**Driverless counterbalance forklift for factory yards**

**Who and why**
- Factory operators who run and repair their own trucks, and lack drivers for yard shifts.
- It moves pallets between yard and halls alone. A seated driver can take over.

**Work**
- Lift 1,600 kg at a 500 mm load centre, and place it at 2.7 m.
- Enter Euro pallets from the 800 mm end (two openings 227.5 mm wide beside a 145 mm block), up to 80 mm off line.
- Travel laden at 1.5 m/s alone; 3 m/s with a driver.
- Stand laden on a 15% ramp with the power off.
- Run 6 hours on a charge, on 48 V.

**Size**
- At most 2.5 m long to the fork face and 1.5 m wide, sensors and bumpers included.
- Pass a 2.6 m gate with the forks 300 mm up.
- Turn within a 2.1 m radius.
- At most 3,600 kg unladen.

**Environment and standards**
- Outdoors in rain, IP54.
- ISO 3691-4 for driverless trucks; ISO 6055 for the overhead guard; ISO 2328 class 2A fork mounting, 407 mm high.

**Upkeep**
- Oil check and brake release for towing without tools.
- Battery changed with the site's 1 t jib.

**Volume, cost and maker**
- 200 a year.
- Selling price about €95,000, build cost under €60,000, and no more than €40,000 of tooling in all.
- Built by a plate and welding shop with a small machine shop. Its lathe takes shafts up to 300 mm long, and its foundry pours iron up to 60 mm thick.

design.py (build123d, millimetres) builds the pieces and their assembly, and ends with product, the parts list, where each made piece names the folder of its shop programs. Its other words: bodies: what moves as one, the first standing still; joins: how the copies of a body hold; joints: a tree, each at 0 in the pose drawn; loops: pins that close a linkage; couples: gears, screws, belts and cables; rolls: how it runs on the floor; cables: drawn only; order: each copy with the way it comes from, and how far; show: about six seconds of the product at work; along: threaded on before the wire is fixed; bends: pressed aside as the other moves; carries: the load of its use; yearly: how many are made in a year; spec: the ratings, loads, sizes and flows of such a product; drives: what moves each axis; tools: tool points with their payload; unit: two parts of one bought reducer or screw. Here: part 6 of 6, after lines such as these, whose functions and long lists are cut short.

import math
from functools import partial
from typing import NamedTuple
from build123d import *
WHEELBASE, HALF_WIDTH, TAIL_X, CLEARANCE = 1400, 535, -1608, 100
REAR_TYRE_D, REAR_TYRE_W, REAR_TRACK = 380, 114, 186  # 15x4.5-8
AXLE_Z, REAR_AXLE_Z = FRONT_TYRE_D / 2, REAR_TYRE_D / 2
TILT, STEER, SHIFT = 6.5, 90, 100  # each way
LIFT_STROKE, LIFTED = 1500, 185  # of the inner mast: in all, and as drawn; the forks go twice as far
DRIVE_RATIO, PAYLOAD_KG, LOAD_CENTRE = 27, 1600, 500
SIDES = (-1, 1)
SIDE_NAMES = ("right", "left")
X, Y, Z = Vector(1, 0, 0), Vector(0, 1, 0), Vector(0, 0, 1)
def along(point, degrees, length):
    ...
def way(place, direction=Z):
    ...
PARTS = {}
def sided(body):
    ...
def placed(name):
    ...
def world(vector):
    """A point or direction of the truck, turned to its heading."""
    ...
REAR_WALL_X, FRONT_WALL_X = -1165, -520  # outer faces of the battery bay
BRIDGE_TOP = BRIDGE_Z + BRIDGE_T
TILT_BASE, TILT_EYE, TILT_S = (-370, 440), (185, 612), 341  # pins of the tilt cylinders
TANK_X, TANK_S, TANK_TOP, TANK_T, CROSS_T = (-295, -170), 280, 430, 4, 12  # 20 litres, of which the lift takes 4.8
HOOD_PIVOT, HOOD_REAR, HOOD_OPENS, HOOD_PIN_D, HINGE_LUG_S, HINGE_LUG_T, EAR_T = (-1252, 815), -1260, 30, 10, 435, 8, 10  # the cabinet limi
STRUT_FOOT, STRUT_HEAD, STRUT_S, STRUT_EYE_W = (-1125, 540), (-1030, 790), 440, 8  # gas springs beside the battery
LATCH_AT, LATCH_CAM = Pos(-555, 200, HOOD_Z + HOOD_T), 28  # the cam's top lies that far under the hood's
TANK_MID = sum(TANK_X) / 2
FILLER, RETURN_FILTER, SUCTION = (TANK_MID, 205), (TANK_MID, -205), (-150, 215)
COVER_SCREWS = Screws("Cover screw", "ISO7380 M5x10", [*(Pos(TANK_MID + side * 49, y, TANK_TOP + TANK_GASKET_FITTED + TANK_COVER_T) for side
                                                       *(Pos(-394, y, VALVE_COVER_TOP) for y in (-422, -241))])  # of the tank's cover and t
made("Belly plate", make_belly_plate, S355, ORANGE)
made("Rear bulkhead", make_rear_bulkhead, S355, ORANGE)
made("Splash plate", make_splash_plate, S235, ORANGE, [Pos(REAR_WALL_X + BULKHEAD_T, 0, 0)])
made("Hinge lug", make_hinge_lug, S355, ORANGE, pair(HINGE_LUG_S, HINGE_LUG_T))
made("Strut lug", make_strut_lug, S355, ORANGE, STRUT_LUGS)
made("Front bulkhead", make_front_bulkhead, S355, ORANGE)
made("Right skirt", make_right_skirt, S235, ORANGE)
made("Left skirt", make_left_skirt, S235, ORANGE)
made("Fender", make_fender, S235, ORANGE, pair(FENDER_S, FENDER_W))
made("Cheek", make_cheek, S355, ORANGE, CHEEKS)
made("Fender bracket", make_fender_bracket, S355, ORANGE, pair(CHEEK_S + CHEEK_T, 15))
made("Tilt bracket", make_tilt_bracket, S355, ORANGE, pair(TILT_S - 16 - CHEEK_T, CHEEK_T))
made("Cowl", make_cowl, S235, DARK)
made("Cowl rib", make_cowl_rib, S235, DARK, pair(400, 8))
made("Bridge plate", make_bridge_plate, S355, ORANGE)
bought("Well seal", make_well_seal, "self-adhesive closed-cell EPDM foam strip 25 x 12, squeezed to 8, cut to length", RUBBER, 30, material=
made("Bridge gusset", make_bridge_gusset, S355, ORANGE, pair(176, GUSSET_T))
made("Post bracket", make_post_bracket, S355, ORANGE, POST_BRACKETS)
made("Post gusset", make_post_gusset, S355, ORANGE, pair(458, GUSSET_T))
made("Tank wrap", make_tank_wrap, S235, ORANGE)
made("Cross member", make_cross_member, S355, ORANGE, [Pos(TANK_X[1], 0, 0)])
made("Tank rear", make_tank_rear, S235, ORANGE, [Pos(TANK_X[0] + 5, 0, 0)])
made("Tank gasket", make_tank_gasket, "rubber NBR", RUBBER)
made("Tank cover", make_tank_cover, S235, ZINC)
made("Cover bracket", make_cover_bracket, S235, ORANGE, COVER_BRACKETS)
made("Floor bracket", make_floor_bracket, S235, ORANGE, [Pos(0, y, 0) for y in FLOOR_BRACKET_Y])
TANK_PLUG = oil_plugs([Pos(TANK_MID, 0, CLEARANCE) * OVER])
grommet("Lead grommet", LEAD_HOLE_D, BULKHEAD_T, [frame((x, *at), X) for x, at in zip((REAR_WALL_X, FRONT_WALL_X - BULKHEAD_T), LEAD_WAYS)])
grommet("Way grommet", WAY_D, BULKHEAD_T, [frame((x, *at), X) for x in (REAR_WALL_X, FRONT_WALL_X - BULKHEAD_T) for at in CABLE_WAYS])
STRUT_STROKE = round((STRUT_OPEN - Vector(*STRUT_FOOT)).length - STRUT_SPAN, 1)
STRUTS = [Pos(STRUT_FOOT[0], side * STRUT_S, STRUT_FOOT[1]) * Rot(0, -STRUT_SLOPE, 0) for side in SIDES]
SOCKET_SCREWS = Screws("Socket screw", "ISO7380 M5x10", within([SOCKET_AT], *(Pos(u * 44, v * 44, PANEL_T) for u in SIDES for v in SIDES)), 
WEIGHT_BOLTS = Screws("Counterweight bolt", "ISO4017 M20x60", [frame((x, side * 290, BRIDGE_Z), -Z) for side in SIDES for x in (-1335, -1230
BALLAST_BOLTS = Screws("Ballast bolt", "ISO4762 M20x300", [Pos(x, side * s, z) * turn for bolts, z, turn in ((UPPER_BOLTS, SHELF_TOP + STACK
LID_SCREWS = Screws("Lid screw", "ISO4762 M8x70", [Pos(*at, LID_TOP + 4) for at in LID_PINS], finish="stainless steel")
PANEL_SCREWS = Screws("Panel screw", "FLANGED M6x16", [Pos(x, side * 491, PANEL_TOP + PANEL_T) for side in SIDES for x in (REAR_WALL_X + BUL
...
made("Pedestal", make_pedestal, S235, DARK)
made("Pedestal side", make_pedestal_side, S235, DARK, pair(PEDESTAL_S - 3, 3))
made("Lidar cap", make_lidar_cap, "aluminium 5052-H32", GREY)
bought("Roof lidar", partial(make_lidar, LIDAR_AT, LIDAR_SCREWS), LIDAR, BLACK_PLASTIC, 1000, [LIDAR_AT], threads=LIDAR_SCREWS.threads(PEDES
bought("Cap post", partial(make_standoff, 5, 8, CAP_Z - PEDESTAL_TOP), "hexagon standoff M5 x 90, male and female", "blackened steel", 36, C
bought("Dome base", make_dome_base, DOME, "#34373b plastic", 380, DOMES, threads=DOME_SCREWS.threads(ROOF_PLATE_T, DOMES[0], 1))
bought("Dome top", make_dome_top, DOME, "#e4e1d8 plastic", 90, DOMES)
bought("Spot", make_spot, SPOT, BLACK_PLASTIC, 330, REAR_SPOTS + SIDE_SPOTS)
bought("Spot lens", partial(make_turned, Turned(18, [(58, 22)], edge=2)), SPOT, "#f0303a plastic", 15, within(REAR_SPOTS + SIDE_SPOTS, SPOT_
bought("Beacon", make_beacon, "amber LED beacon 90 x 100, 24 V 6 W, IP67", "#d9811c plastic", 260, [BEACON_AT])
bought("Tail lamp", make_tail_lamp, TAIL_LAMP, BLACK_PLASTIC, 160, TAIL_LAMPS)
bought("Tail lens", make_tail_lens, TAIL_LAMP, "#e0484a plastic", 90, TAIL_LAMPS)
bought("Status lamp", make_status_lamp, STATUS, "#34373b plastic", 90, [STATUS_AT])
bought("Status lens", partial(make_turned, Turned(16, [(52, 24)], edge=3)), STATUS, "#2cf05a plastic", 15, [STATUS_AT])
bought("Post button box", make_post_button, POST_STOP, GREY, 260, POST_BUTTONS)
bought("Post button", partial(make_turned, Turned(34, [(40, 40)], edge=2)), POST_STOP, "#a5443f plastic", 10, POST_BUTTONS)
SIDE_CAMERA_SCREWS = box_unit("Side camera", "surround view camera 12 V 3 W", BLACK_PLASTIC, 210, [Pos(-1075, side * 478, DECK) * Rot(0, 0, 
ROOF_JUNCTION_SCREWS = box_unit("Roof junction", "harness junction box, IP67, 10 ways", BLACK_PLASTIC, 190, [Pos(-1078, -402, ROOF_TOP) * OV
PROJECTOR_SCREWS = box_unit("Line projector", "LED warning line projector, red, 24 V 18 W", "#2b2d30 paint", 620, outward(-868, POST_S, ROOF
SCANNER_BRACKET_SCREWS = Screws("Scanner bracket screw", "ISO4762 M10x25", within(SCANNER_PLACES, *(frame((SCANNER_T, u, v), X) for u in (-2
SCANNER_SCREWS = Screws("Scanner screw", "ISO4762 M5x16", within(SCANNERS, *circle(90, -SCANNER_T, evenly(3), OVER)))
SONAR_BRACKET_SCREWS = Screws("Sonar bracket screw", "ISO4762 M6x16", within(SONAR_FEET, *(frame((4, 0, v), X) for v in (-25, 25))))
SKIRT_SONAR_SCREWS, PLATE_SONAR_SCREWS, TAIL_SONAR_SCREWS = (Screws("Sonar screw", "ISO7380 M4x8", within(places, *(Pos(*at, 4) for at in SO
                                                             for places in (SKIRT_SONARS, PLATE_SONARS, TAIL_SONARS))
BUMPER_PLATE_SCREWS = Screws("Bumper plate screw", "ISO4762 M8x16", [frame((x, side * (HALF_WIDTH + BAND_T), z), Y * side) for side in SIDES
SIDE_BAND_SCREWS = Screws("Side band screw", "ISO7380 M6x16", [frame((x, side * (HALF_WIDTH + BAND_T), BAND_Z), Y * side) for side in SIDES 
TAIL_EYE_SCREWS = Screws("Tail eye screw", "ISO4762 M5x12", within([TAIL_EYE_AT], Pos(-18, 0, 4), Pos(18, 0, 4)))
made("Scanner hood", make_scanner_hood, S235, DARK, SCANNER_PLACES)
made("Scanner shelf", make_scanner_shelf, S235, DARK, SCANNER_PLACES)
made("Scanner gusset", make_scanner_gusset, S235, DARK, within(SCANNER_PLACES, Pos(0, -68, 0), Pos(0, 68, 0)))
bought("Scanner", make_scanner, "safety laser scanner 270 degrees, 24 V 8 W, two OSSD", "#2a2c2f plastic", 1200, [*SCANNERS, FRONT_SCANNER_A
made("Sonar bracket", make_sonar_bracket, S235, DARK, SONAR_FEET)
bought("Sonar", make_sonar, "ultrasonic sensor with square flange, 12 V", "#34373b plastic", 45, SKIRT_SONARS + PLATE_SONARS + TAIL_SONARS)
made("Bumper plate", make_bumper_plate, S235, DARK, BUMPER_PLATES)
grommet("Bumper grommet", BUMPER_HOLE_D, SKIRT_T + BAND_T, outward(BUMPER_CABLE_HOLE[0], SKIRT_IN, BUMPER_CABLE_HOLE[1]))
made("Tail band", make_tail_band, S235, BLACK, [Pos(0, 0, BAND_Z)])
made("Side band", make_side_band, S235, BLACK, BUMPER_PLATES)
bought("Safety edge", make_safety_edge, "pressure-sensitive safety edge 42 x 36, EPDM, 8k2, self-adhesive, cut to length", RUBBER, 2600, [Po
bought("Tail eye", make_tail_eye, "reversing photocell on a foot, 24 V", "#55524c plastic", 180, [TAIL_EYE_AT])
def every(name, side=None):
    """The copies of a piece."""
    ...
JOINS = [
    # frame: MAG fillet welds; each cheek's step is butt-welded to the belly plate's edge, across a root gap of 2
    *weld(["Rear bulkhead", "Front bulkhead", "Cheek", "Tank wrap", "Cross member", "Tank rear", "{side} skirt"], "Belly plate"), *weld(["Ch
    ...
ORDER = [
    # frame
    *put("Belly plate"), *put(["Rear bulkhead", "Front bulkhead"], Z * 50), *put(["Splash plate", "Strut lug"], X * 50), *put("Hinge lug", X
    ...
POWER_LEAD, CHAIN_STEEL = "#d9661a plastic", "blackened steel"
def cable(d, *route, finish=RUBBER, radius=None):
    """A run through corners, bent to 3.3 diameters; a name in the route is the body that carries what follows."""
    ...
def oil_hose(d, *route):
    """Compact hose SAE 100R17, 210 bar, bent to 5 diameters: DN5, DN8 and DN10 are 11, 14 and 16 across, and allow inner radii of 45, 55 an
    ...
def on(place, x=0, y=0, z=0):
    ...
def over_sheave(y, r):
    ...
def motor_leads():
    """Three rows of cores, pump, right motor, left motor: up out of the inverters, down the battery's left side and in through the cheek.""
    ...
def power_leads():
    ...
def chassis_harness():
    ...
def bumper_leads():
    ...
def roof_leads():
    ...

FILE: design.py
def cabinet_leads():
    def at(name, y, z, x=20):
        """A point off the middle of a unit on the mounting plate."""
        (y0, z0) = CONTROLS[name][3]
        return MOUNT_X - x, y0 + y, z0 + z

    board = partial(on, BOARD_AT)
    return [cable(6, at("Terminal rail", 70, -8), (-1372, 40, 1147), (-1372, 70, 1165), at("Converter 12 V", -70, -15)),
            cable(6, at("Terminal rail", 70, 8, 35), (-1387, 75, 1163), (-1387, 75, 1255), at("Converter 24 V", -90, -15, 35)),
            cable(4, at("Converter 12 V", -70, 15, 25), (-1377, 40, 1160), (-1372, 10, 1160), at("Router", 20, -55)),
            cable(5, at("Converter 24 V", 15, 35, 25), at("Network switch", -10, -50, 25)),
            cable(6, at("Network switch", -35, 40, 40), at("Computer", 50, -95, 40)), cable(5, at("Converter 24 V", -70, 35, 40), at("Computer", -10, -95, 40)),
            cable(5, at("Router", 40, 45), at("Navigation receiver", 0, -55)), cable(5, at("Navigation receiver", 40, 45, 30), at("Computer", -50, -95, 40)),
            cable(6, at("Computer", -125, 60, 30), at("Vehicle controller", 80, 30, 30)), cable(6, at("Vehicle controller", 10, -65, 22), at("Safety controller", 10, 50, 22)),
            cable(6, at("Safety controller", 0, -60, 42), (-1394, -165, 1335), board(*BOARD_PLUGS[0], 34), board(*BOARD_PLUGS[0], 1.6)), cable(6, board(*BOARD_PLUGS[1], 1.6), board(*BOARD_PLUGS[1], 28), (-1392, -210, 1173)),
            cable(5, on(STOP_AT), on(STOP_AT, z=-50), at("Safety controller", -75, 35, 60)), cable(5, on(START_AT), on(START_AT, z=-50), at("Safety controller", -75, -30, 60)),
            cable(4, on(SPEAKER_AT, z=34), on(SPEAKER_AT, z=75), (-1440, -293, 1330), (-1440, -293, 1560), at("Vehicle controller", -80, -30, 35)),
            cable(4, on(LOUVRES[0], z=-26), on(LOUVRES[0], z=-60), at("Vehicle controller", -80, 20, 40)), cable(4, on(LOUVRES[1], z=-26), at("Computer", 125, 36, 50)),
            *(cable(4, (ANTENNA_X, side * s, CABINET_Z[1] + 16), (ANTENNA_X, side * s, 1715 - k * 8), (-1442, y, 1700 - k * 8), (-1442, y, 1320), at("Router", y + 10, 45, 30))
              for side in SIDES for k, s in enumerate(ANTENNA_S[:2]) for y in [-30 + side * (6 + 12 * k)]),
            *(cable(3, (ANTENNA_X, side * s, CABINET_Z[1] + 16), (ANTENNA_X, side * s, 1699), (-1442, y, 1684), (-1442, y, 1320), at("Router", y + 10, 45, 30))
              for side in SIDES for s, y in [(ANTENNA_S[2] - 3.8, -30 + side * 28)])]


def hydraulics():
    def port(k, row):
        return on(VALVES_AT, 28 * k - 42, -72, (28, 58)[row])

    def drop(k, row, z):
        return [port(k, row), Vector(port(k, row).X, port(k, row).Y, z)]

    (right, left), pump = (partial(on, place) for place in TILTERS), partial(on, PUMP_AT)
    runs = [cable(25, (TANK_X[0] - 17, *SUCTION), (PUMP_AT.position.X + 45, *SUCTION)),
            oil_hose(16, pump(0, -90, 172), pump(0, -90, 290), (-462, -260, 450), port(3, 1)), oil_hose(16, *drop(2, 1, 505), (-330, -205, 458), (TANK_MID - 27, RETURN_FILTER[1], 455)),
            oil_hose(11, *drop(0, 1, 530), (-375, -280, 495), right(TILT_PORTS[0] - 35, 62, 5), right(TILT_PORTS[0], 46)), oil_hose(11, *drop(1, 1, 515), (-380, -262, 520), right(TILT_PORTS[1] - 50, 70, 20), right(TILT_PORTS[1], 46)),
            *(oil_hose(11, right(x, 46), right(x, 115, bow), left(x, -115, bow), left(x, -46)) for x, bow in zip(TILT_PORTS, (27, 17))),  # the two cylinders work in parallel; the tees on the right one are not drawn
            oil_hose(14, *drop(1, 0, 505), (-495, -275, 455), (-440, -262, 405), (-380, -255, 415), (-330, -255, 462), (-110, -250, 462), "mast", (-20, -250, 405), (RAM_X - RAM_D / 2, -RAM_S, 405)), oil_hose(14, "mast", (RAM_X, RAM_D / 2 - RAM_S, 405), (RAM_X, RAM_S - RAM_D / 2, 405))]
    for k, side in enumerate(SIDES):
        hose, lead = SHEAVE_GROOVES[1], SHEAVE_GROOVES[2]
        y, r = side * (HANGER_S - (hose[1] + hose[2]) / 2), hose[0] / 2 + 5.5
        runs.append(cable(11, *drop(2 + k, 0, 526 + 14 * k), (-490, -120, 526 + 14 * k), (-420, y * 0.5 - 30 - 10 * k, 520 + 12 * k), (-330, y * (0.8 - 0.08 * k), 468), (-100, y, 468), "mast", (SHEAVE_X - r, y, 468), (SHEAVE_X - r, y, ANCHOR_TIE_Z[0]), *over_sheave(y, r),
                          (SHEAVE_X + r, y, 790), (SHEAVE_X + r, y, SHIFTER_Z), (SHIFTER_X - SHIFT_BARREL[0] / 2, y, SHIFTER_Z), radius=r))
        y, r = side * (HANGER_S - (lead[1] + lead[2]) / 2), lead[0] / 2 + 4.5
        runs.append(cable(9, (FRONT_WALL_X + 40, side * 45, 425), (-380, side * 60, 425), (-320, side * 75, 450), (-100, y, 450), "mast", (SHEAVE_X - r, y, 450), (SHEAVE_X - r, y, ANCHOR_TIE_Z[0]), *over_sheave(y, r),
                          (SHEAVE_X + r, y, 760), (SHEAVE_X + r, y, 612), "fork frame", (FORK_X + 17, side * 40, 612), (FORK_X + 17, side * 40, 540), radius=r))
    return runs

def mast_leads():
    box, tie = FRONT_WALL_X + 40, ANCHOR_TIE_Z[1]
    runs = [cable(5, (box, 0, 418), (-380, 0, 418), (-320, 0, 452), (-100, -60, 452), "mast", (*TIE_WAY, 452), (*TIE_WAY, tie + 18), (55, -25, tie + 18)),
            cable(6, (box, 20, 455), (-122, 22, 455), (-122, 22, 127), (20, 55, 127), (85, 72, 150), (118, 72, 185), on(FRONT_SCANNER_AT, *along((0, 0), 225, 62), 11)),
            cable(5, "carriage", (SHEAVE_X + 64, 112, 760), (SHEAVE_X + 64, 112, 713), (285, 130, 713), (314, 150, 713), on(SHIFT_ENCODER_AT, -25, 0, 14)),
            cable(1, "carriage", on(SHIFT_ENCODER_AT, -25, 0, 30), "fork frame", (CARRIAGE_X + CARRIAGE_T + 30, ROD_LUG_Y, 713), finish="stainless steel"),  # draw wire of the side shift
            cable(6, "mast", (60, -10, tie + 24), (*HEAD_WAY, tie + 160), "inner mast", (*HEAD_WAY, HEAD_Z[1] + 48), on(ENCODER_HOOD_AT, -35, 0, 48)),  # coiled, 1.7 m drawn out; drawn straight
            cable(1.5, "inner mast", (155, -70, HEAD_Z[1] + 8), "carriage", (WIRE_X, -WIRE_S, CHAIN_LUG_Z + 20), finish="stainless steel")]  # draw wire
    for k, side in enumerate(SIDES):
        fork, heel, (way_x, way_z), switch_z = partial(on, FORKS[k]), partial(on, HEELS[k]), HEEL_WAY, HEEL_EYE_Z - 12
        runs += [  # leaf chain BL623, which breaks at 48.9 kN and carries 9.5; drawn as a round cable
            cable(CHAIN_D, "mast", on(FIXED_ANCHORS[k], z=ANCHOR_EYE), *over_sheave(side * CHAIN_S, CHAIN_R), on(CARRIAGE_ANCHORS[k], z=ANCHOR_EYE), finish=CHAIN_STEEL, radius=CHAIN_R),
            cable(4, "fork frame", on(FORKS[k] * TIP_EYE, z=-TIP_SUNK - TIP_SENSOR[1]), fork(way_x, 0, way_z), heel(way_x, -side * 5, way_z), heel(way_x, -side * 5, switch_z), radius=12),
            cable(5, "fork frame", heel(17, 0, switch_z + HEEL_SWITCH[2]), heel(17, 0, 320), (FORK_X + 17, side * 105, FORK_Z + 320), (FORK_X + 17, side * 105, 530), (FORK_X + 17, side * 65, 530))]  # its loop reaches the outermost notch
    return runs


CABLES = [*motor_leads(), *power_leads(), *chassis_harness(), *bumper_leads(), *roof_leads(), *cabinet_leads(), *hydraulics(), *mast_leads()]


if __name__ == "__main__":
    assembly = Compound(children=[
        *placed("Cover screw"),  # Cover screw
        *placed("Belly plate"),  # Belly plate
        *placed("Rear bulkhead"),  # Rear bulkhead
        *placed("Splash plate"),  # Splash plate
        *placed("Hinge lug"),  # Hinge lug
        *placed("Strut lug"),  # Strut lug
        *placed("Front bulkhead"),  # Front bulkhead
        *placed("Right skirt"),  # Right skirt
        *placed("Left skirt"),  # Left skirt
        *placed("Fender"),  # Fender
        *placed("Cheek"),  # Cheek
        *placed("Fender bracket"),  # Fender bracket
        *placed("Tilt bracket"),  # Tilt bracket
        *placed("Cowl"),  # Cowl
        *placed("Cowl rib"),  # Cowl rib
        *placed("Bridge plate"),  # Bridge plate
        *placed("Well seal"),  # Well seal
        *placed("Bridge gusset"),  # Bridge gusset
        *placed("Post bracket"),  # Post bracket
        *placed("Post gusset"),  # Post gusset
        *placed("Tank wrap"),  # Tank wrap
        *placed("Cross member"),  # Cross member
        *placed("Tank rear"),  # Tank rear
        *placed("Tank gasket"),  # Tank gasket
        *placed("Tank cover"),  # Tank cover
        *placed("Cover bracket"),  # Cover bracket
        *placed("Floor bracket"),  # Floor bracket
        *placed("Oil plug"),  # Oil plug
        *placed("Lead grommet"),  # Lead grommet
        *placed("Way grommet"),  # Way grommet
        *placed("Socket screw"),  # Socket screw
        *placed("Counterweight bolt"),  # Counterweight bolt
        *placed("Ballast bolt"),  # Ballast bolt
        *placed("Lid screw"),  # Lid screw
        *placed("Panel screw"),  # Panel screw
        *placed("Floor screw"),  # Floor screw
        *placed("Valve cover screw"),  # Valve cover screw
        *placed("Counterweight"),  # Counterweight
        *placed("Upper ballast"),  # Upper ballast
        *placed("Lower ballast"),  # Lower ballast
        *placed("Lid"),  # Lid
        *placed("Lid seal"),  # Lid seal
        *placed("Lid spacer"),  # Lid spacer
        *placed("Lid washer"),  # Lid washer
        *placed("Sealing washer"),  # Sealing washer
        *placed("Tow pin"),  # Tow pin
        *placed("Right panel"),  # Right panel
        *placed("Left panel"),  # Left panel
        *placed("Charging socket"),  # Charging socket
        *placed("Hood"),  # Hood
        *placed("Hinge ear"),  # Hinge ear
        *placed("Strut ear"),  # Strut ear
        *placed("Hood pin"),  # Hood pin
        *placed("Strut tube"),  # Strut tube
        *placed("Strut rod"),  # Strut rod
        *placed("Hood seal"),  # Hood seal
        *placed("Floor plate"),  # Floor plate
        *placed("Hand screw"),  # Hand screw
        *placed("Right sill"),  # Right sill
        *placed("Left sill"),  # Left sill
        *placed("Floor mat"),  # Floor mat
        *placed("Step mat"),  # Step mat
        *placed("Service cap"),  # Service cap
        *placed("Valve cover"),  # Valve cover
        *placed("Valve cover side"),  # Valve cover side
        *placed("Valve cover cap"),  # Valve cover cap
        *placed("Lever blank"),  # Lever blank
        *placed("Flange screw"),  # Flange screw
        *placed("Motor screw"),  # Motor screw
        *placed("Shield screw"),  # Shield screw
        *placed("Brake screw"),  # Brake screw
        *placed("Encoder screw"),  # Encoder screw
        *placed("Front wheel bolt"),  # Front wheel bolt
        *placed("Gear housing"),  # Gear housing
        *placed("Motor housing"),  # Motor housing
        *placed("End shield"),  # End shield
        *placed("Rotor seal"),  # Rotor seal
        *placed("Preload spring"),  # Preload spring
        *placed("Lead bush"),  # Lead bush
        *placed("Rotor shaft"),  # Rotor shaft
        *placed("Wheel shaft"),  # Wheel shaft
        *placed("Pivot ring"),  # Pivot ring
        *placed("Hub cup"),  # Hub cup
        *placed("Hub cone"),  # Hub cone
        *placed("Hub seal"),  # Hub seal
        *placed("Hub nut"),  # Hub nut
        *placed("Rotor key"),  # Rotor key
        *placed("Reducer ring"),  # Reducer ring
        *placed("Reducer carrier"),  # Reducer carrier
        *placed("Reducer sun"),  # Reducer sun
        *placed("Stator"),  # Stator
        *placed("Rotor"),  # Rotor
        *placed("Motor bearing outer ring"),  # Motor bearing outer ring
        *placed("Motor bearing inner ring"),  # Motor bearing inner ring
        *placed("Brake body"),  # Brake body
        *placed("Brake disc"),  # Brake disc
        *placed("Encoder case"),  # Encoder case
        *placed("Encoder hub"),  # Encoder hub
        *placed("Front rim"),  # Front rim
        *placed("Front tyre"),  # Front tyre
        *placed("Kingpin housing screw"),  # Kingpin housing screw
        *placed("Pillar screw"),  # Pillar screw
        *placed("Steering motor screw"),  # Steering motor screw
        *placed("Pinion screw"),  # Pinion screw
        *placed("Angle sensor screw"),  # Angle sensor screw
        *placed("Rear wheel bolt"),  # Rear wheel bolt
        *placed("Kingpin housing"),  # Kingpin housing
        *placed("Kingpin"),  # Kingpin
        *placed("Steering leg"),  # Steering leg
        *placed("Kingpin dowel"),  # Kingpin dowel
        *placed("Rear axle"),  # Rear axle
        *placed("Steering gear"),  # Steering gear
        *placed("Steering pinion"),  # Steering pinion
        *placed("Steering plate"),  # Steering plate
        *placed("Pillar"),  # Pillar
        *placed("Rear hub"),  # Rear hub
        *placed("Kingpin cup"),  # Kingpin cup
        *placed("Kingpin cone"),  # Kingpin cone
        *placed("Lower kingpin cup"),  # Lower kingpin cup
        *placed("Lower kingpin cone"),  # Lower kingpin cone
        *placed("Kingpin seal"),  # Kingpin seal
        *placed("Gear hub seal"),  # Gear hub seal
        *placed("Grease nipple"),  # Grease nipple
        *placed("Kingpin nut"),  # Kingpin nut
        *placed("Steering motor"),  # Steering motor
        *placed("Steering motor shaft"),  # Steering motor shaft
        *placed("Pinion washer"),  # Pinion washer
        *placed("Angle sensor"),  # Angle sensor
        *placed("Angle sensor hub"),  # Angle sensor hub
        *placed("Rear cup"),  # Rear cup
        *placed("Rear cone"),  # Rear cone
        *placed("Inner rear cup"),  # Inner rear cup
        *placed("Inner rear cone"),  # Inner rear cone
        *placed("Rear seal"),  # Rear seal
        *placed("Rear washer"),  # Rear washer
        *placed("Rear nut"),  # Rear nut
        *placed("Hub cap"),  # Hub cap
        *placed("Rear rim"),  # Rear rim
        *placed("Rear tyre"),  # Rear tyre
        *placed("Tray screw"),  # Tray screw
        *placed("Front scanner screw"),  # Front scanner screw
        *placed("Cap bolt"),  # Cap bolt
        *placed("Tilt pin screw"),  # Tilt pin screw
        *placed("Clamp screw"),  # Clamp screw
        *placed("Barrel screw"),  # Barrel screw
        *placed("Rod screw"),  # Rod screw
        *placed("Sheave screw"),  # Sheave screw
        *placed("Carriage stop"),  # Carriage stop
        *placed("Height encoder screw"),  # Height encoder screw
        *placed("Right outer rail"),  # Right outer rail
        *placed("Left outer rail"),  # Left outer rail
        *placed("Mast foot"),  # Mast foot
        *placed("Pivot cap"),  # Pivot cap
        *placed("Cap sleeve"),  # Cap sleeve
        *placed("Ram seat"),  # Ram seat
        *placed("Scanner tray"),  # Scanner tray
        *placed("Anchor tie"),  # Anchor tie
        *placed("Tie rib"),  # Tie rib
        *placed("Tie gusset"),  # Tie gusset
        *placed("Top band"),  # Top band
        *placed("Rail doubler"),  # Rail doubler
        *placed("Lug bridge"),  # Lug bridge
        *placed("Tilt lug"),  # Tilt lug
        *placed("Tilt pin"),  # Tilt pin
        *placed("Right ram clamp"),  # Right ram clamp
        *placed("Left ram clamp"),  # Left ram clamp
        *placed("Ram saddle"),  # Ram saddle
        *placed("Tilt barrel"),  # Tilt barrel
        *placed("Tilt rod"),  # Tilt rod
        *placed("Lift barrel"),  # Lift barrel
        *placed("Lift rod"),  # Lift rod
        *placed("Right inner rail"),  # Right inner rail
        *placed("Left inner rail"),  # Left inner rail
        *placed("Inner tie"),  # Inner tie
        *placed("Head plate"),  # Head plate
        *placed("Sheave hanger"),  # Sheave hanger
        *placed("Rod seat"),  # Rod seat
        *placed("Head gusset"),  # Head gusset
        *placed("Sheave pin"),  # Sheave pin
        *placed("Sheave"),  # Sheave
        *placed("Sheave bearing inner ring"),  # Sheave bearing inner ring
        *placed("Sheave bearing outer ring"),  # Sheave bearing outer ring
        *placed("Sheave spacer"),  # Sheave spacer
        *placed("Sheave washer"),  # Sheave washer
        *placed("Chain anchor"),  # Chain anchor
        *placed("Anchor nut"),  # Anchor nut
        *placed("Encoder hood"),  # Encoder hood
        *placed("Height encoder"),  # Height encoder
        *placed("Inclinometer"),  # Inclinometer
        *placed("Case screw M4x12"),  # Case screw M4x12
        *placed("Heel switch screw"),  # Heel switch screw
        *placed("Pad screw"),  # Pad screw
        *placed("Shift bolt"),  # Shift bolt
        *placed("Backrest bolt"),  # Backrest bolt
        *placed("Roller stub"),  # Roller stub
        *placed("Roller"),  # Roller
        *placed("Roller inner ring"),  # Roller inner ring
        *placed("Thrust pad"),  # Thrust pad
        *placed("Thrust shim"),  # Thrust shim
        *placed("Roller shim"),  # Roller shim
        *placed("Carriage plate"),  # Carriage plate
        *placed("Roller plate"),  # Roller plate
        *placed("Chain lug"),  # Chain lug
        *placed("Slide pad"),  # Slide pad
        *placed("Pad shim"),  # Pad shim
        *placed("Shift lug"),  # Shift lug
        *placed("Rod lug"),  # Rod lug
        *placed("Slide channel"),  # Slide channel
        *placed("Shift bar"),  # Shift bar
        *placed("Fork plate"),  # Fork plate
        *placed("Shift barrel"),  # Shift barrel
        *placed("Shift rod"),  # Shift rod
        *placed("Fork"),  # Fork
        *placed("Fork pin"),  # Fork pin
        *placed("Tip sensor"),  # Tip sensor
        *placed("Heel switch"),  # Heel switch
        *placed("Backrest hoop"),  # Backrest hoop
        *placed("Backrest rail"),  # Backrest rail
        *placed("Backrest bar"),  # Backrest bar
        *placed("Backrest stiffener"),  # Backrest stiffener
        *placed("Pallet camera"),  # Pallet camera
        *placed("Case screw M5x12"),  # Case screw M5x12
        *placed("Shift encoder"),  # Shift encoder
        *placed("Front foot bolt"),  # Front foot bolt
        *placed("Rear foot bolt"),  # Rear foot bolt
        *placed("Front lamp screw"),  # Front lamp screw
        *placed("Mirror screw"),  # Mirror screw
        *placed("Right front post"),  # Right front post
        *placed("Left front post"),  # Left front post
        *placed("Right rear post"),  # Right rear post
        *placed("Left rear post"),  # Left rear post
        *placed("Front foot"),  # Front foot
        *placed("Rear foot"),  # Rear foot
        *placed("Roof rear plate"),  # Roof rear plate
        *placed("Roof beam"),  # Roof beam
        *placed("Brow tie"),  # Brow tie
        *placed("Slat"),  # Slat
        *placed("Roof strut"),  # Roof strut
        *placed("Grab handle"),  # Grab handle
        *placed("Lamp guard"),  # Lamp guard
        *placed("Visor"),  # Visor
        *placed("Indicator"),  # Indicator
        *placed("Head lamp"),  # Head lamp
        *placed("Mirror"),  # Mirror
        *placed("Seat screw"),  # Seat screw
        *placed("Armrest screw"),  # Armrest screw
        *placed("Belt bolt"),  # Belt bolt
        *placed("Shroud screw"),  # Shroud screw
        *placed("Column screw"),  # Column screw
        *placed("Helm screw"),  # Helm screw
        *placed("Trim screw"),  # Trim screw
        *placed("Dash screw"),  # Dash screw
        *placed("Pedal screw"),  # Pedal screw
        *placed("Seat"),  # Seat
        *placed("Seat back"),  # Seat back
        *placed("Belt buckle"),  # Belt buckle
        *placed("Belt reel"),  # Belt reel
        *placed("Armrest"),  # Armrest
        *placed("Armrest stop button"),  # Armrest stop button
        *placed("Column tube"),  # Column tube
        *placed("Column foot"),  # Column foot
        *placed("Column head"),  # Column head
        *placed("Helm"),  # Helm
        *placed("Helm shaft"),  # Helm shaft
        *placed("Handwheel"),  # Handwheel
        *placed("Column shroud"),  # Column shroud
        *placed("Shroud washer"),  # Shroud washer
        *placed("Column cowl"),  # Column cowl
        *placed("Display pod"),  # Display pod
        *placed("Switch panel"),  # Switch panel
        *placed("Left dash panel"),  # Left dash panel
        *placed("Dash end"),  # Dash end
        *placed("Display"),  # Display
        *placed("Stalk"),  # Stalk
        *placed("Key switch"),  # Key switch
        *placed("Lamp switch"),  # Lamp switch
        *placed("Pedal"),  # Pedal
        *placed("Battery bolt"),  # Battery bolt
        *placed("Pump screw"),  # Pump screw
        *placed("Valve screw"),  # Valve screw
        *placed("Tank fitting screw"),  # Tank fitting screw
        *placed("Power plate screw"),  # Power plate screw
        *placed("Inverter"),  # Inverter
        *placed("Case screw M6x16"),  # Case screw M6x16
        *placed("Steering driver"),  # Steering driver
        *placed("Contactor"),  # Contactor
        *placed("Fuse block"),  # Fuse block
        *placed("Terminal screw"),  # Terminal screw
        *placed("Horn screw"),  # Horn screw
        *placed("Front junction"),  # Front junction
        *placed("Battery"),  # Battery
        *placed("Pump motor"),  # Pump motor
        *placed("Valve block"),  # Valve block
        *placed("Load sensor"),  # Load sensor
        *placed("Filler"),  # Filler
        *placed("Return filter"),  # Return filter
        *placed("Suction pipe"),  # Suction pipe
        *placed("Strainer"),  # Strainer
        *placed("Power plate"),  # Power plate
        *placed("Bus bar"),  # Bus bar
        *placed("Link bar"),  # Link bar
        *placed("Bus bar cover"),  # Bus bar cover
        *placed("Link bar cover"),  # Link bar cover
        *placed("Horn"),  # Horn
        *placed("Cabinet screw"),  # Cabinet screw
        *placed("Antenna block screw"),  # Antenna block screw
        *placed("Louvre screw"),  # Louvre screw
        *placed("Button box screw"),  # Button box screw
        *placed("Speaker screw"),  # Speaker screw
        *placed("Cam screw"),  # Cam screw
        *placed("Board screw"),  # Board screw
        *placed("Computer"),  # Computer
        *placed("Case screw M4x8"),  # Case screw M4x8
        *placed("Vehicle controller"),  # Vehicle controller
        *placed("Safety controller"),  # Safety controller
        *placed("Navigation receiver"),  # Navigation receiver
        *placed("Network switch"),  # Network switch
        *placed("Router"),  # Router
        *placed("Terminal rail"),  # Terminal rail
        *placed("Converter 24 V"),  # Converter 24 V
        *placed("Converter 12 V"),  # Converter 12 V
        *placed("Cabinet wrap"),  # Cabinet wrap
        *placed("Cabinet back"),  # Cabinet back
        *placed("Cabinet rim"),  # Cabinet rim
        *placed("Cabinet bracket"),  # Cabinet bracket
        *placed("Mounting plate"),  # Mounting plate
        *placed("Plate spacer"),  # Plate spacer
        *placed("Door frame"),  # Door frame
        *placed("Door gasket"),  # Door gasket
        *placed("Door shell"),  # Door shell
        *placed("Hinge pin"),  # Hinge pin
        *placed("Hinge socket"),  # Hinge socket
        *placed("Lock body"),  # Lock body
        *placed("Lock nut"),  # Lock nut
        *placed("Lock plug"),  # Lock plug
        *placed("Lock cam"),  # Lock cam
        *placed("Louvre"),  # Louvre
        *placed("Stop box"),  # Stop box
        *placed("Stop mushroom"),  # Stop mushroom
        *placed("Start box"),  # Start box
        *placed("Start button"),  # Start button
        *placed("Speaker"),  # Speaker
        *placed("Antenna block"),  # Antenna block
        *placed("Blade antenna"),  # Blade antenna
        *placed("Rod antenna"),  # Rod antenna
        *placed("Relay board"),  # Relay board
        *placed("Board standoff"),  # Board standoff
        *placed("Trunk grommet"),  # Trunk grommet
        *placed("Cabinet grommet"),  # Cabinet grommet
        *placed("Hood grommet"),  # Hood grommet
        *placed("Cowl grommet"),  # Cowl grommet
        *placed("Roof plate screw"),  # Roof plate screw
        *placed("Lidar screw"),  # Lidar screw
        *placed("Cap screw"),  # Cap screw
        *placed("Dome screw"),  # Dome screw
        *placed("Spot screw"),  # Spot screw
        *placed("Tail lamp screw"),  # Tail lamp screw
        *placed("Status lamp screw"),  # Status lamp screw
        *placed("Post button screw"),  # Post button screw
        *placed("Roof plate"),  # Roof plate
        *placed("Roof grommet"),  # Roof grommet
        *placed("Pedestal"),  # Pedestal
        *placed("Pedestal side"),  # Pedestal side
        *placed("Lidar cap"),  # Lidar cap
        *placed("Roof lidar"),  # Roof lidar
        *placed("Cap post"),  # Cap post
        *placed("Dome base"),  # Dome base
        *placed("Dome top"),  # Dome top
        *placed("Spot"),  # Spot
        *placed("Spot lens"),  # Spot lens
        *placed("Beacon"),  # Beacon
        *placed("Tail lamp"),  # Tail lamp
        *placed("Tail lens"),  # Tail lens
        *placed("Status lamp"),  # Status lamp
        *placed("Status lens"),  # Status lens
        *placed("Post button box"),  # Post button box
        *placed("Post button"),  # Post button
        *placed("Side camera"),  # Side camera
        *placed("Roof junction"),  # Roof junction
        *placed("Line projector"),  # Line projector
        *placed("Case screw M5x10"),  # Case screw M5x10
        *placed("Scanner bracket screw"),  # Scanner bracket screw
        *placed("Scanner screw"),  # Scanner screw
        *placed("Sonar bracket screw"),  # Sonar bracket screw
        *placed("Sonar screw"),  # Sonar screw
        *placed("Bumper plate screw"),  # Bumper plate screw
        *placed("Side band screw"),  # Side band screw
        *placed("Tail eye screw"),  # Tail eye screw
        *placed("Scanner hood"),  # Scanner hood
        *placed("Scanner shelf"),  # Scanner shelf
        *placed("Scanner gusset"),  # Scanner gusset
        *placed("Scanner"),  # Scanner
        *placed("Sonar bracket"),  # Sonar bracket
        *placed("Sonar"),  # Sonar
        *placed("Bumper plate"),  # Bumper plate
        *placed("Bumper grommet"),  # Bumper grommet
        *placed("Tail band"),  # Tail band
        *placed("Side band"),  # Side band
        *placed("Safety edge"),  # Safety edge
        *placed("Tail eye"),  # Tail eye
    ])


def hinge(name, on, moves, at, axis, **more):
    return {"name": name, "type": "hinge", "on": on, "moves": moves, "at": world(at), "axis": world(axis), **more}


def slide(name, on, moves, at, axis, low, high):
    return {"name": name, "type": "slide", "on": on, "moves": moves, "at": world(at), "axis": world(axis), "range": [low, high]}


def lift(height):
    """The inner mast at that height, and the sheaves turned by their chains."""
    return {"lift": height, **{name: round(math.degrees(height / CHAIN_R)) for name in sided("sheave")}}


BODIES = {"chassis": []}

for piece, entry in PARTS.items():
    for copy, body in zip(every(piece), entry.bodies):
        BODIES.setdefault(body, []).append(copy)
NUMBERED_SIDES = [(k + 1, name, side) for k, (name, side) in enumerate(zip(SIDE_NAMES, SIDES))]
LOAD_AT = (FORK_X + FORK_T + LOAD_CENTRE, 0, FORK_Z + FORK_T)

product = {
    "name": "Driverless three-wheel counterbalance forklift",
    "yearly": 200,
    "pieces": {name: entry.facts for name, entry in PARTS.items()},
    "bodies": BODIES,
    "joins": JOINS,
    "joints": [
        *(hinge(f"{name} {part}", "chassis", f"{name} {part}", (0, side * s, AXLE_Z), Y) for _, name, side in NUMBERED_SIDES for part, s in (("wheel", HUB_CUPS[1]), ("rotor", 168))),
        hinge("steering", "chassis", "steering", (-WHEELBASE, 0, BRIDGE_TOP), Z, range=[-STEER, STEER]),
        hinge("pinion", "chassis", "pinion", (PINION_AT * Pos(0, 0, STEER_PLATE_Z)).position, Z),
        *(hinge(f"{name} rear wheel", "steering", f"{name} rear wheel", (-WHEELBASE, side * REAR_TRACK / 2, REAR_AXLE_Z), Y) for _, name, side in NUMBERED_SIDES),
        hinge("tilt", "chassis", "mast", (0, 0, AXLE_Z), Y, range=[-TILT, TILT]),
        *(hinge(f"{name} tilt barrel", "chassis", f"{name} tilt barrel", TILTERS[k - 1].position, Y) for k, name, _ in NUMBERED_SIDES),
        *(slide(f"{name} tilt rod", f"{name} tilt barrel", f"{name} tilt rod", TILTERS[k - 1].position, way(TILTERS[k - 1], X), *TILT_STROKE) for k, name, _ in NUMBERED_SIDES),
        slide("lift", "mast", "inner mast", (OUTER_X, 0, MAST_ROLLERS[1]), Z, -LIFTED, LIFT_STROKE - LIFTED),
        slide("carriage", "inner mast", "carriage", (INNER_X, 0, CARRIAGE_ROLLERS[1]), Z, -LIFTED, LIFT_STROKE - LIFTED),
        *(hinge(f"{name} sheave", "inner mast", f"{name} sheave", (SHEAVE_X, side * CHAIN_S, SHEAVE_Z), Y) for _, name, side in NUMBERED_SIDES),
        slide("side shift", "carriage", "fork frame", (SLIDE_X, 0, CARRIAGE_Z[1]), Y, -SHIFT, SHIFT),
        *(hinge(f"roller {k + 1}", body, f"roller {k + 1}", place.position, Y) for k, (place, body) in enumerate(zip(ROLLERS, PARTS["Roller stub"].bodies))),
        hinge("hood", "chassis", "hood", (HOOD_PIVOT[0], 0, HOOD_PIVOT[1]), -Y, range=[0, HOOD_OPENS], after={"hood latch": 90, "seat back": BACK_FOLDS}, holds_by=["Strut rod-1", "Strut tube-1"]),
        hinge("hood latch", "hood", "hood latch", LATCH_AT.position, Z, holds_by=["Lock plug-3", "Lock body-3"]),
        hinge("seat back", "hood", "seat back", on(SEAT_AT, RECLINER[0], 0, RECLINER[1]), Y, range=[0, BACK_FOLDS], holds_by=["Seat back-1", "Seat-1"]),
        *(hinge(f"{name} strut tube", "chassis", f"{name} strut tube", STRUTS[k - 1].position, Y) for k, name, _ in NUMBERED_SIDES),
        *(slide(f"{name} strut rod", f"{name} strut tube", f"{name} strut rod", STRUTS[k - 1].position, way(STRUTS[k - 1], X), 0, STRUT_STROKE) for k, name, _ in NUMBERED_SIDES),
        hinge("handwheel", "chassis", "handwheel", HEAD_AT.position, way(HEAD_AT), holds_by="hand"),
        hinge("door", "chassis", "door", (*DOOR_HINGE, CABINET_MID), -Z, range=[0, 190], after={"lower lock": 90, "upper lock": 90}, lifts_off=True, holds_by="hand"),
        # the locks have stops inside for a quarter turn, which are not drawn
        *(hinge(name, "door", name, place.position, X, holds_by=[f"Lock plug-{k + 1}", f"Lock body-{k + 1}"]) for k, (name, place) in enumerate(zip(("lower lock", "upper lock"), LOCKS)))],
    "loops": [{"between": [f"{name} {rod}", body], "at": world((x, side * s, z)), "axis": world(Y)}
              for rod, body, (x, z), s in (("tilt rod", "mast", TILT_EYE, TILT_S), ("strut rod", "hood", STRUT_HEAD, STRUT_S)) for _, name, side in NUMBERED_SIDES],
    "bends": [["Hood seal-1", "Hood-1"]],
    "couples": [
        *({"follows": f"{name} rotor", "drive": f"{name} wheel", "ratio": DRIVE_RATIO, "between": [f"Reducer sun-{k}", f"Reducer carrier-{k}"], "unit": True} for k, name, _ in NUMBERED_SIDES),
        {"follows": "pinion", "drive": "steering", "ratio": -GEAR_TEETH / PINION_TEETH, "between": ["Steering pinion-1", "Steering gear-1"]},
        {"follows": "carriage", "drive": "lift", "ratio": 1, "cable": True}],  # two leaf chains over the sheaves
    "drives": [  # 25 N m motors through 27:1; 4.2 N m through 226:1; cylinders at 165 bar working and 180 bar relief pressure, those of the lift at 150 and 160, less 10% of friction
        *({"joint": f"{name} wheel", "by": [f"Stator-{k}", f"Rotor-{k}"], "rated": 640, "peak": 1500, "speed": 900, "brake": True} for k, name, _ in NUMBERED_SIDES),
        {"joint": "steering", "by": ["Steering motor-1", "Steering motor shaft-1"], "rated": 800, "peak": 1200, "speed": 45},
        {"joint": "tilt", "by": ["Tilt barrel-1", "Tilt rod-1"], "rated": 29000, "peak": 32000, "speed": 3, "brake": True},
        {"joint": "lift", "by": ["Lift barrel-1", "Lift rod-1"], "rated": 43000, "peak": 45800, "speed": 145, "brake": True},
        {"joint": "side shift", "by": ["Shift barrel-1", "Shift rod-1"], "rated": 24300, "peak": 26500, "speed": 80}],
    "tools": [{"on": "Fork-1", "at": world(LOAD_AT), "payload_kg": PAYLOAD_KG}],
    "rolls": {"along": world(X), "wheels": [[f"{name} {wheel}", f"{tyre}-{k}"] for k, name, _ in NUMBERED_SIDES for wheel, tyre in (("wheel", "Front tyre"), ("rear wheel", "Rear tyre"))]},
    "carries": [{"on": ["Fork-1", "Fork-2"], "newtons": round(PAYLOAD_KG * 9.81)}, {"on": ["Seat-1"], "newtons": 1000}],
    "cables": CABLES,
    "order": ORDER,
    "show": [{"move": {**lift(-150), "tilt": 2}, "seconds": 0.6}, {"move": {"roll": 900}, "seconds": 1.2}, {"move": {**lift(0), "tilt": -6}, "seconds": 0.7}, {"move": {"roll": 0}, "seconds": 1},
             {"move": {"steering": 70}, "seconds": 0.6}, {"move": {"steering": 0, **lift(1200), "tilt": 0}, "seconds": 1.6}, {"move": {"side shift": 95}, "seconds": 0.6}, {"move": {"side shift": 0, **lift(0)}, "seconds": 1.2}],
    "spec": {"grams": 3200000, "volts": 48, "ip": 54, "run_hours": 6},
}
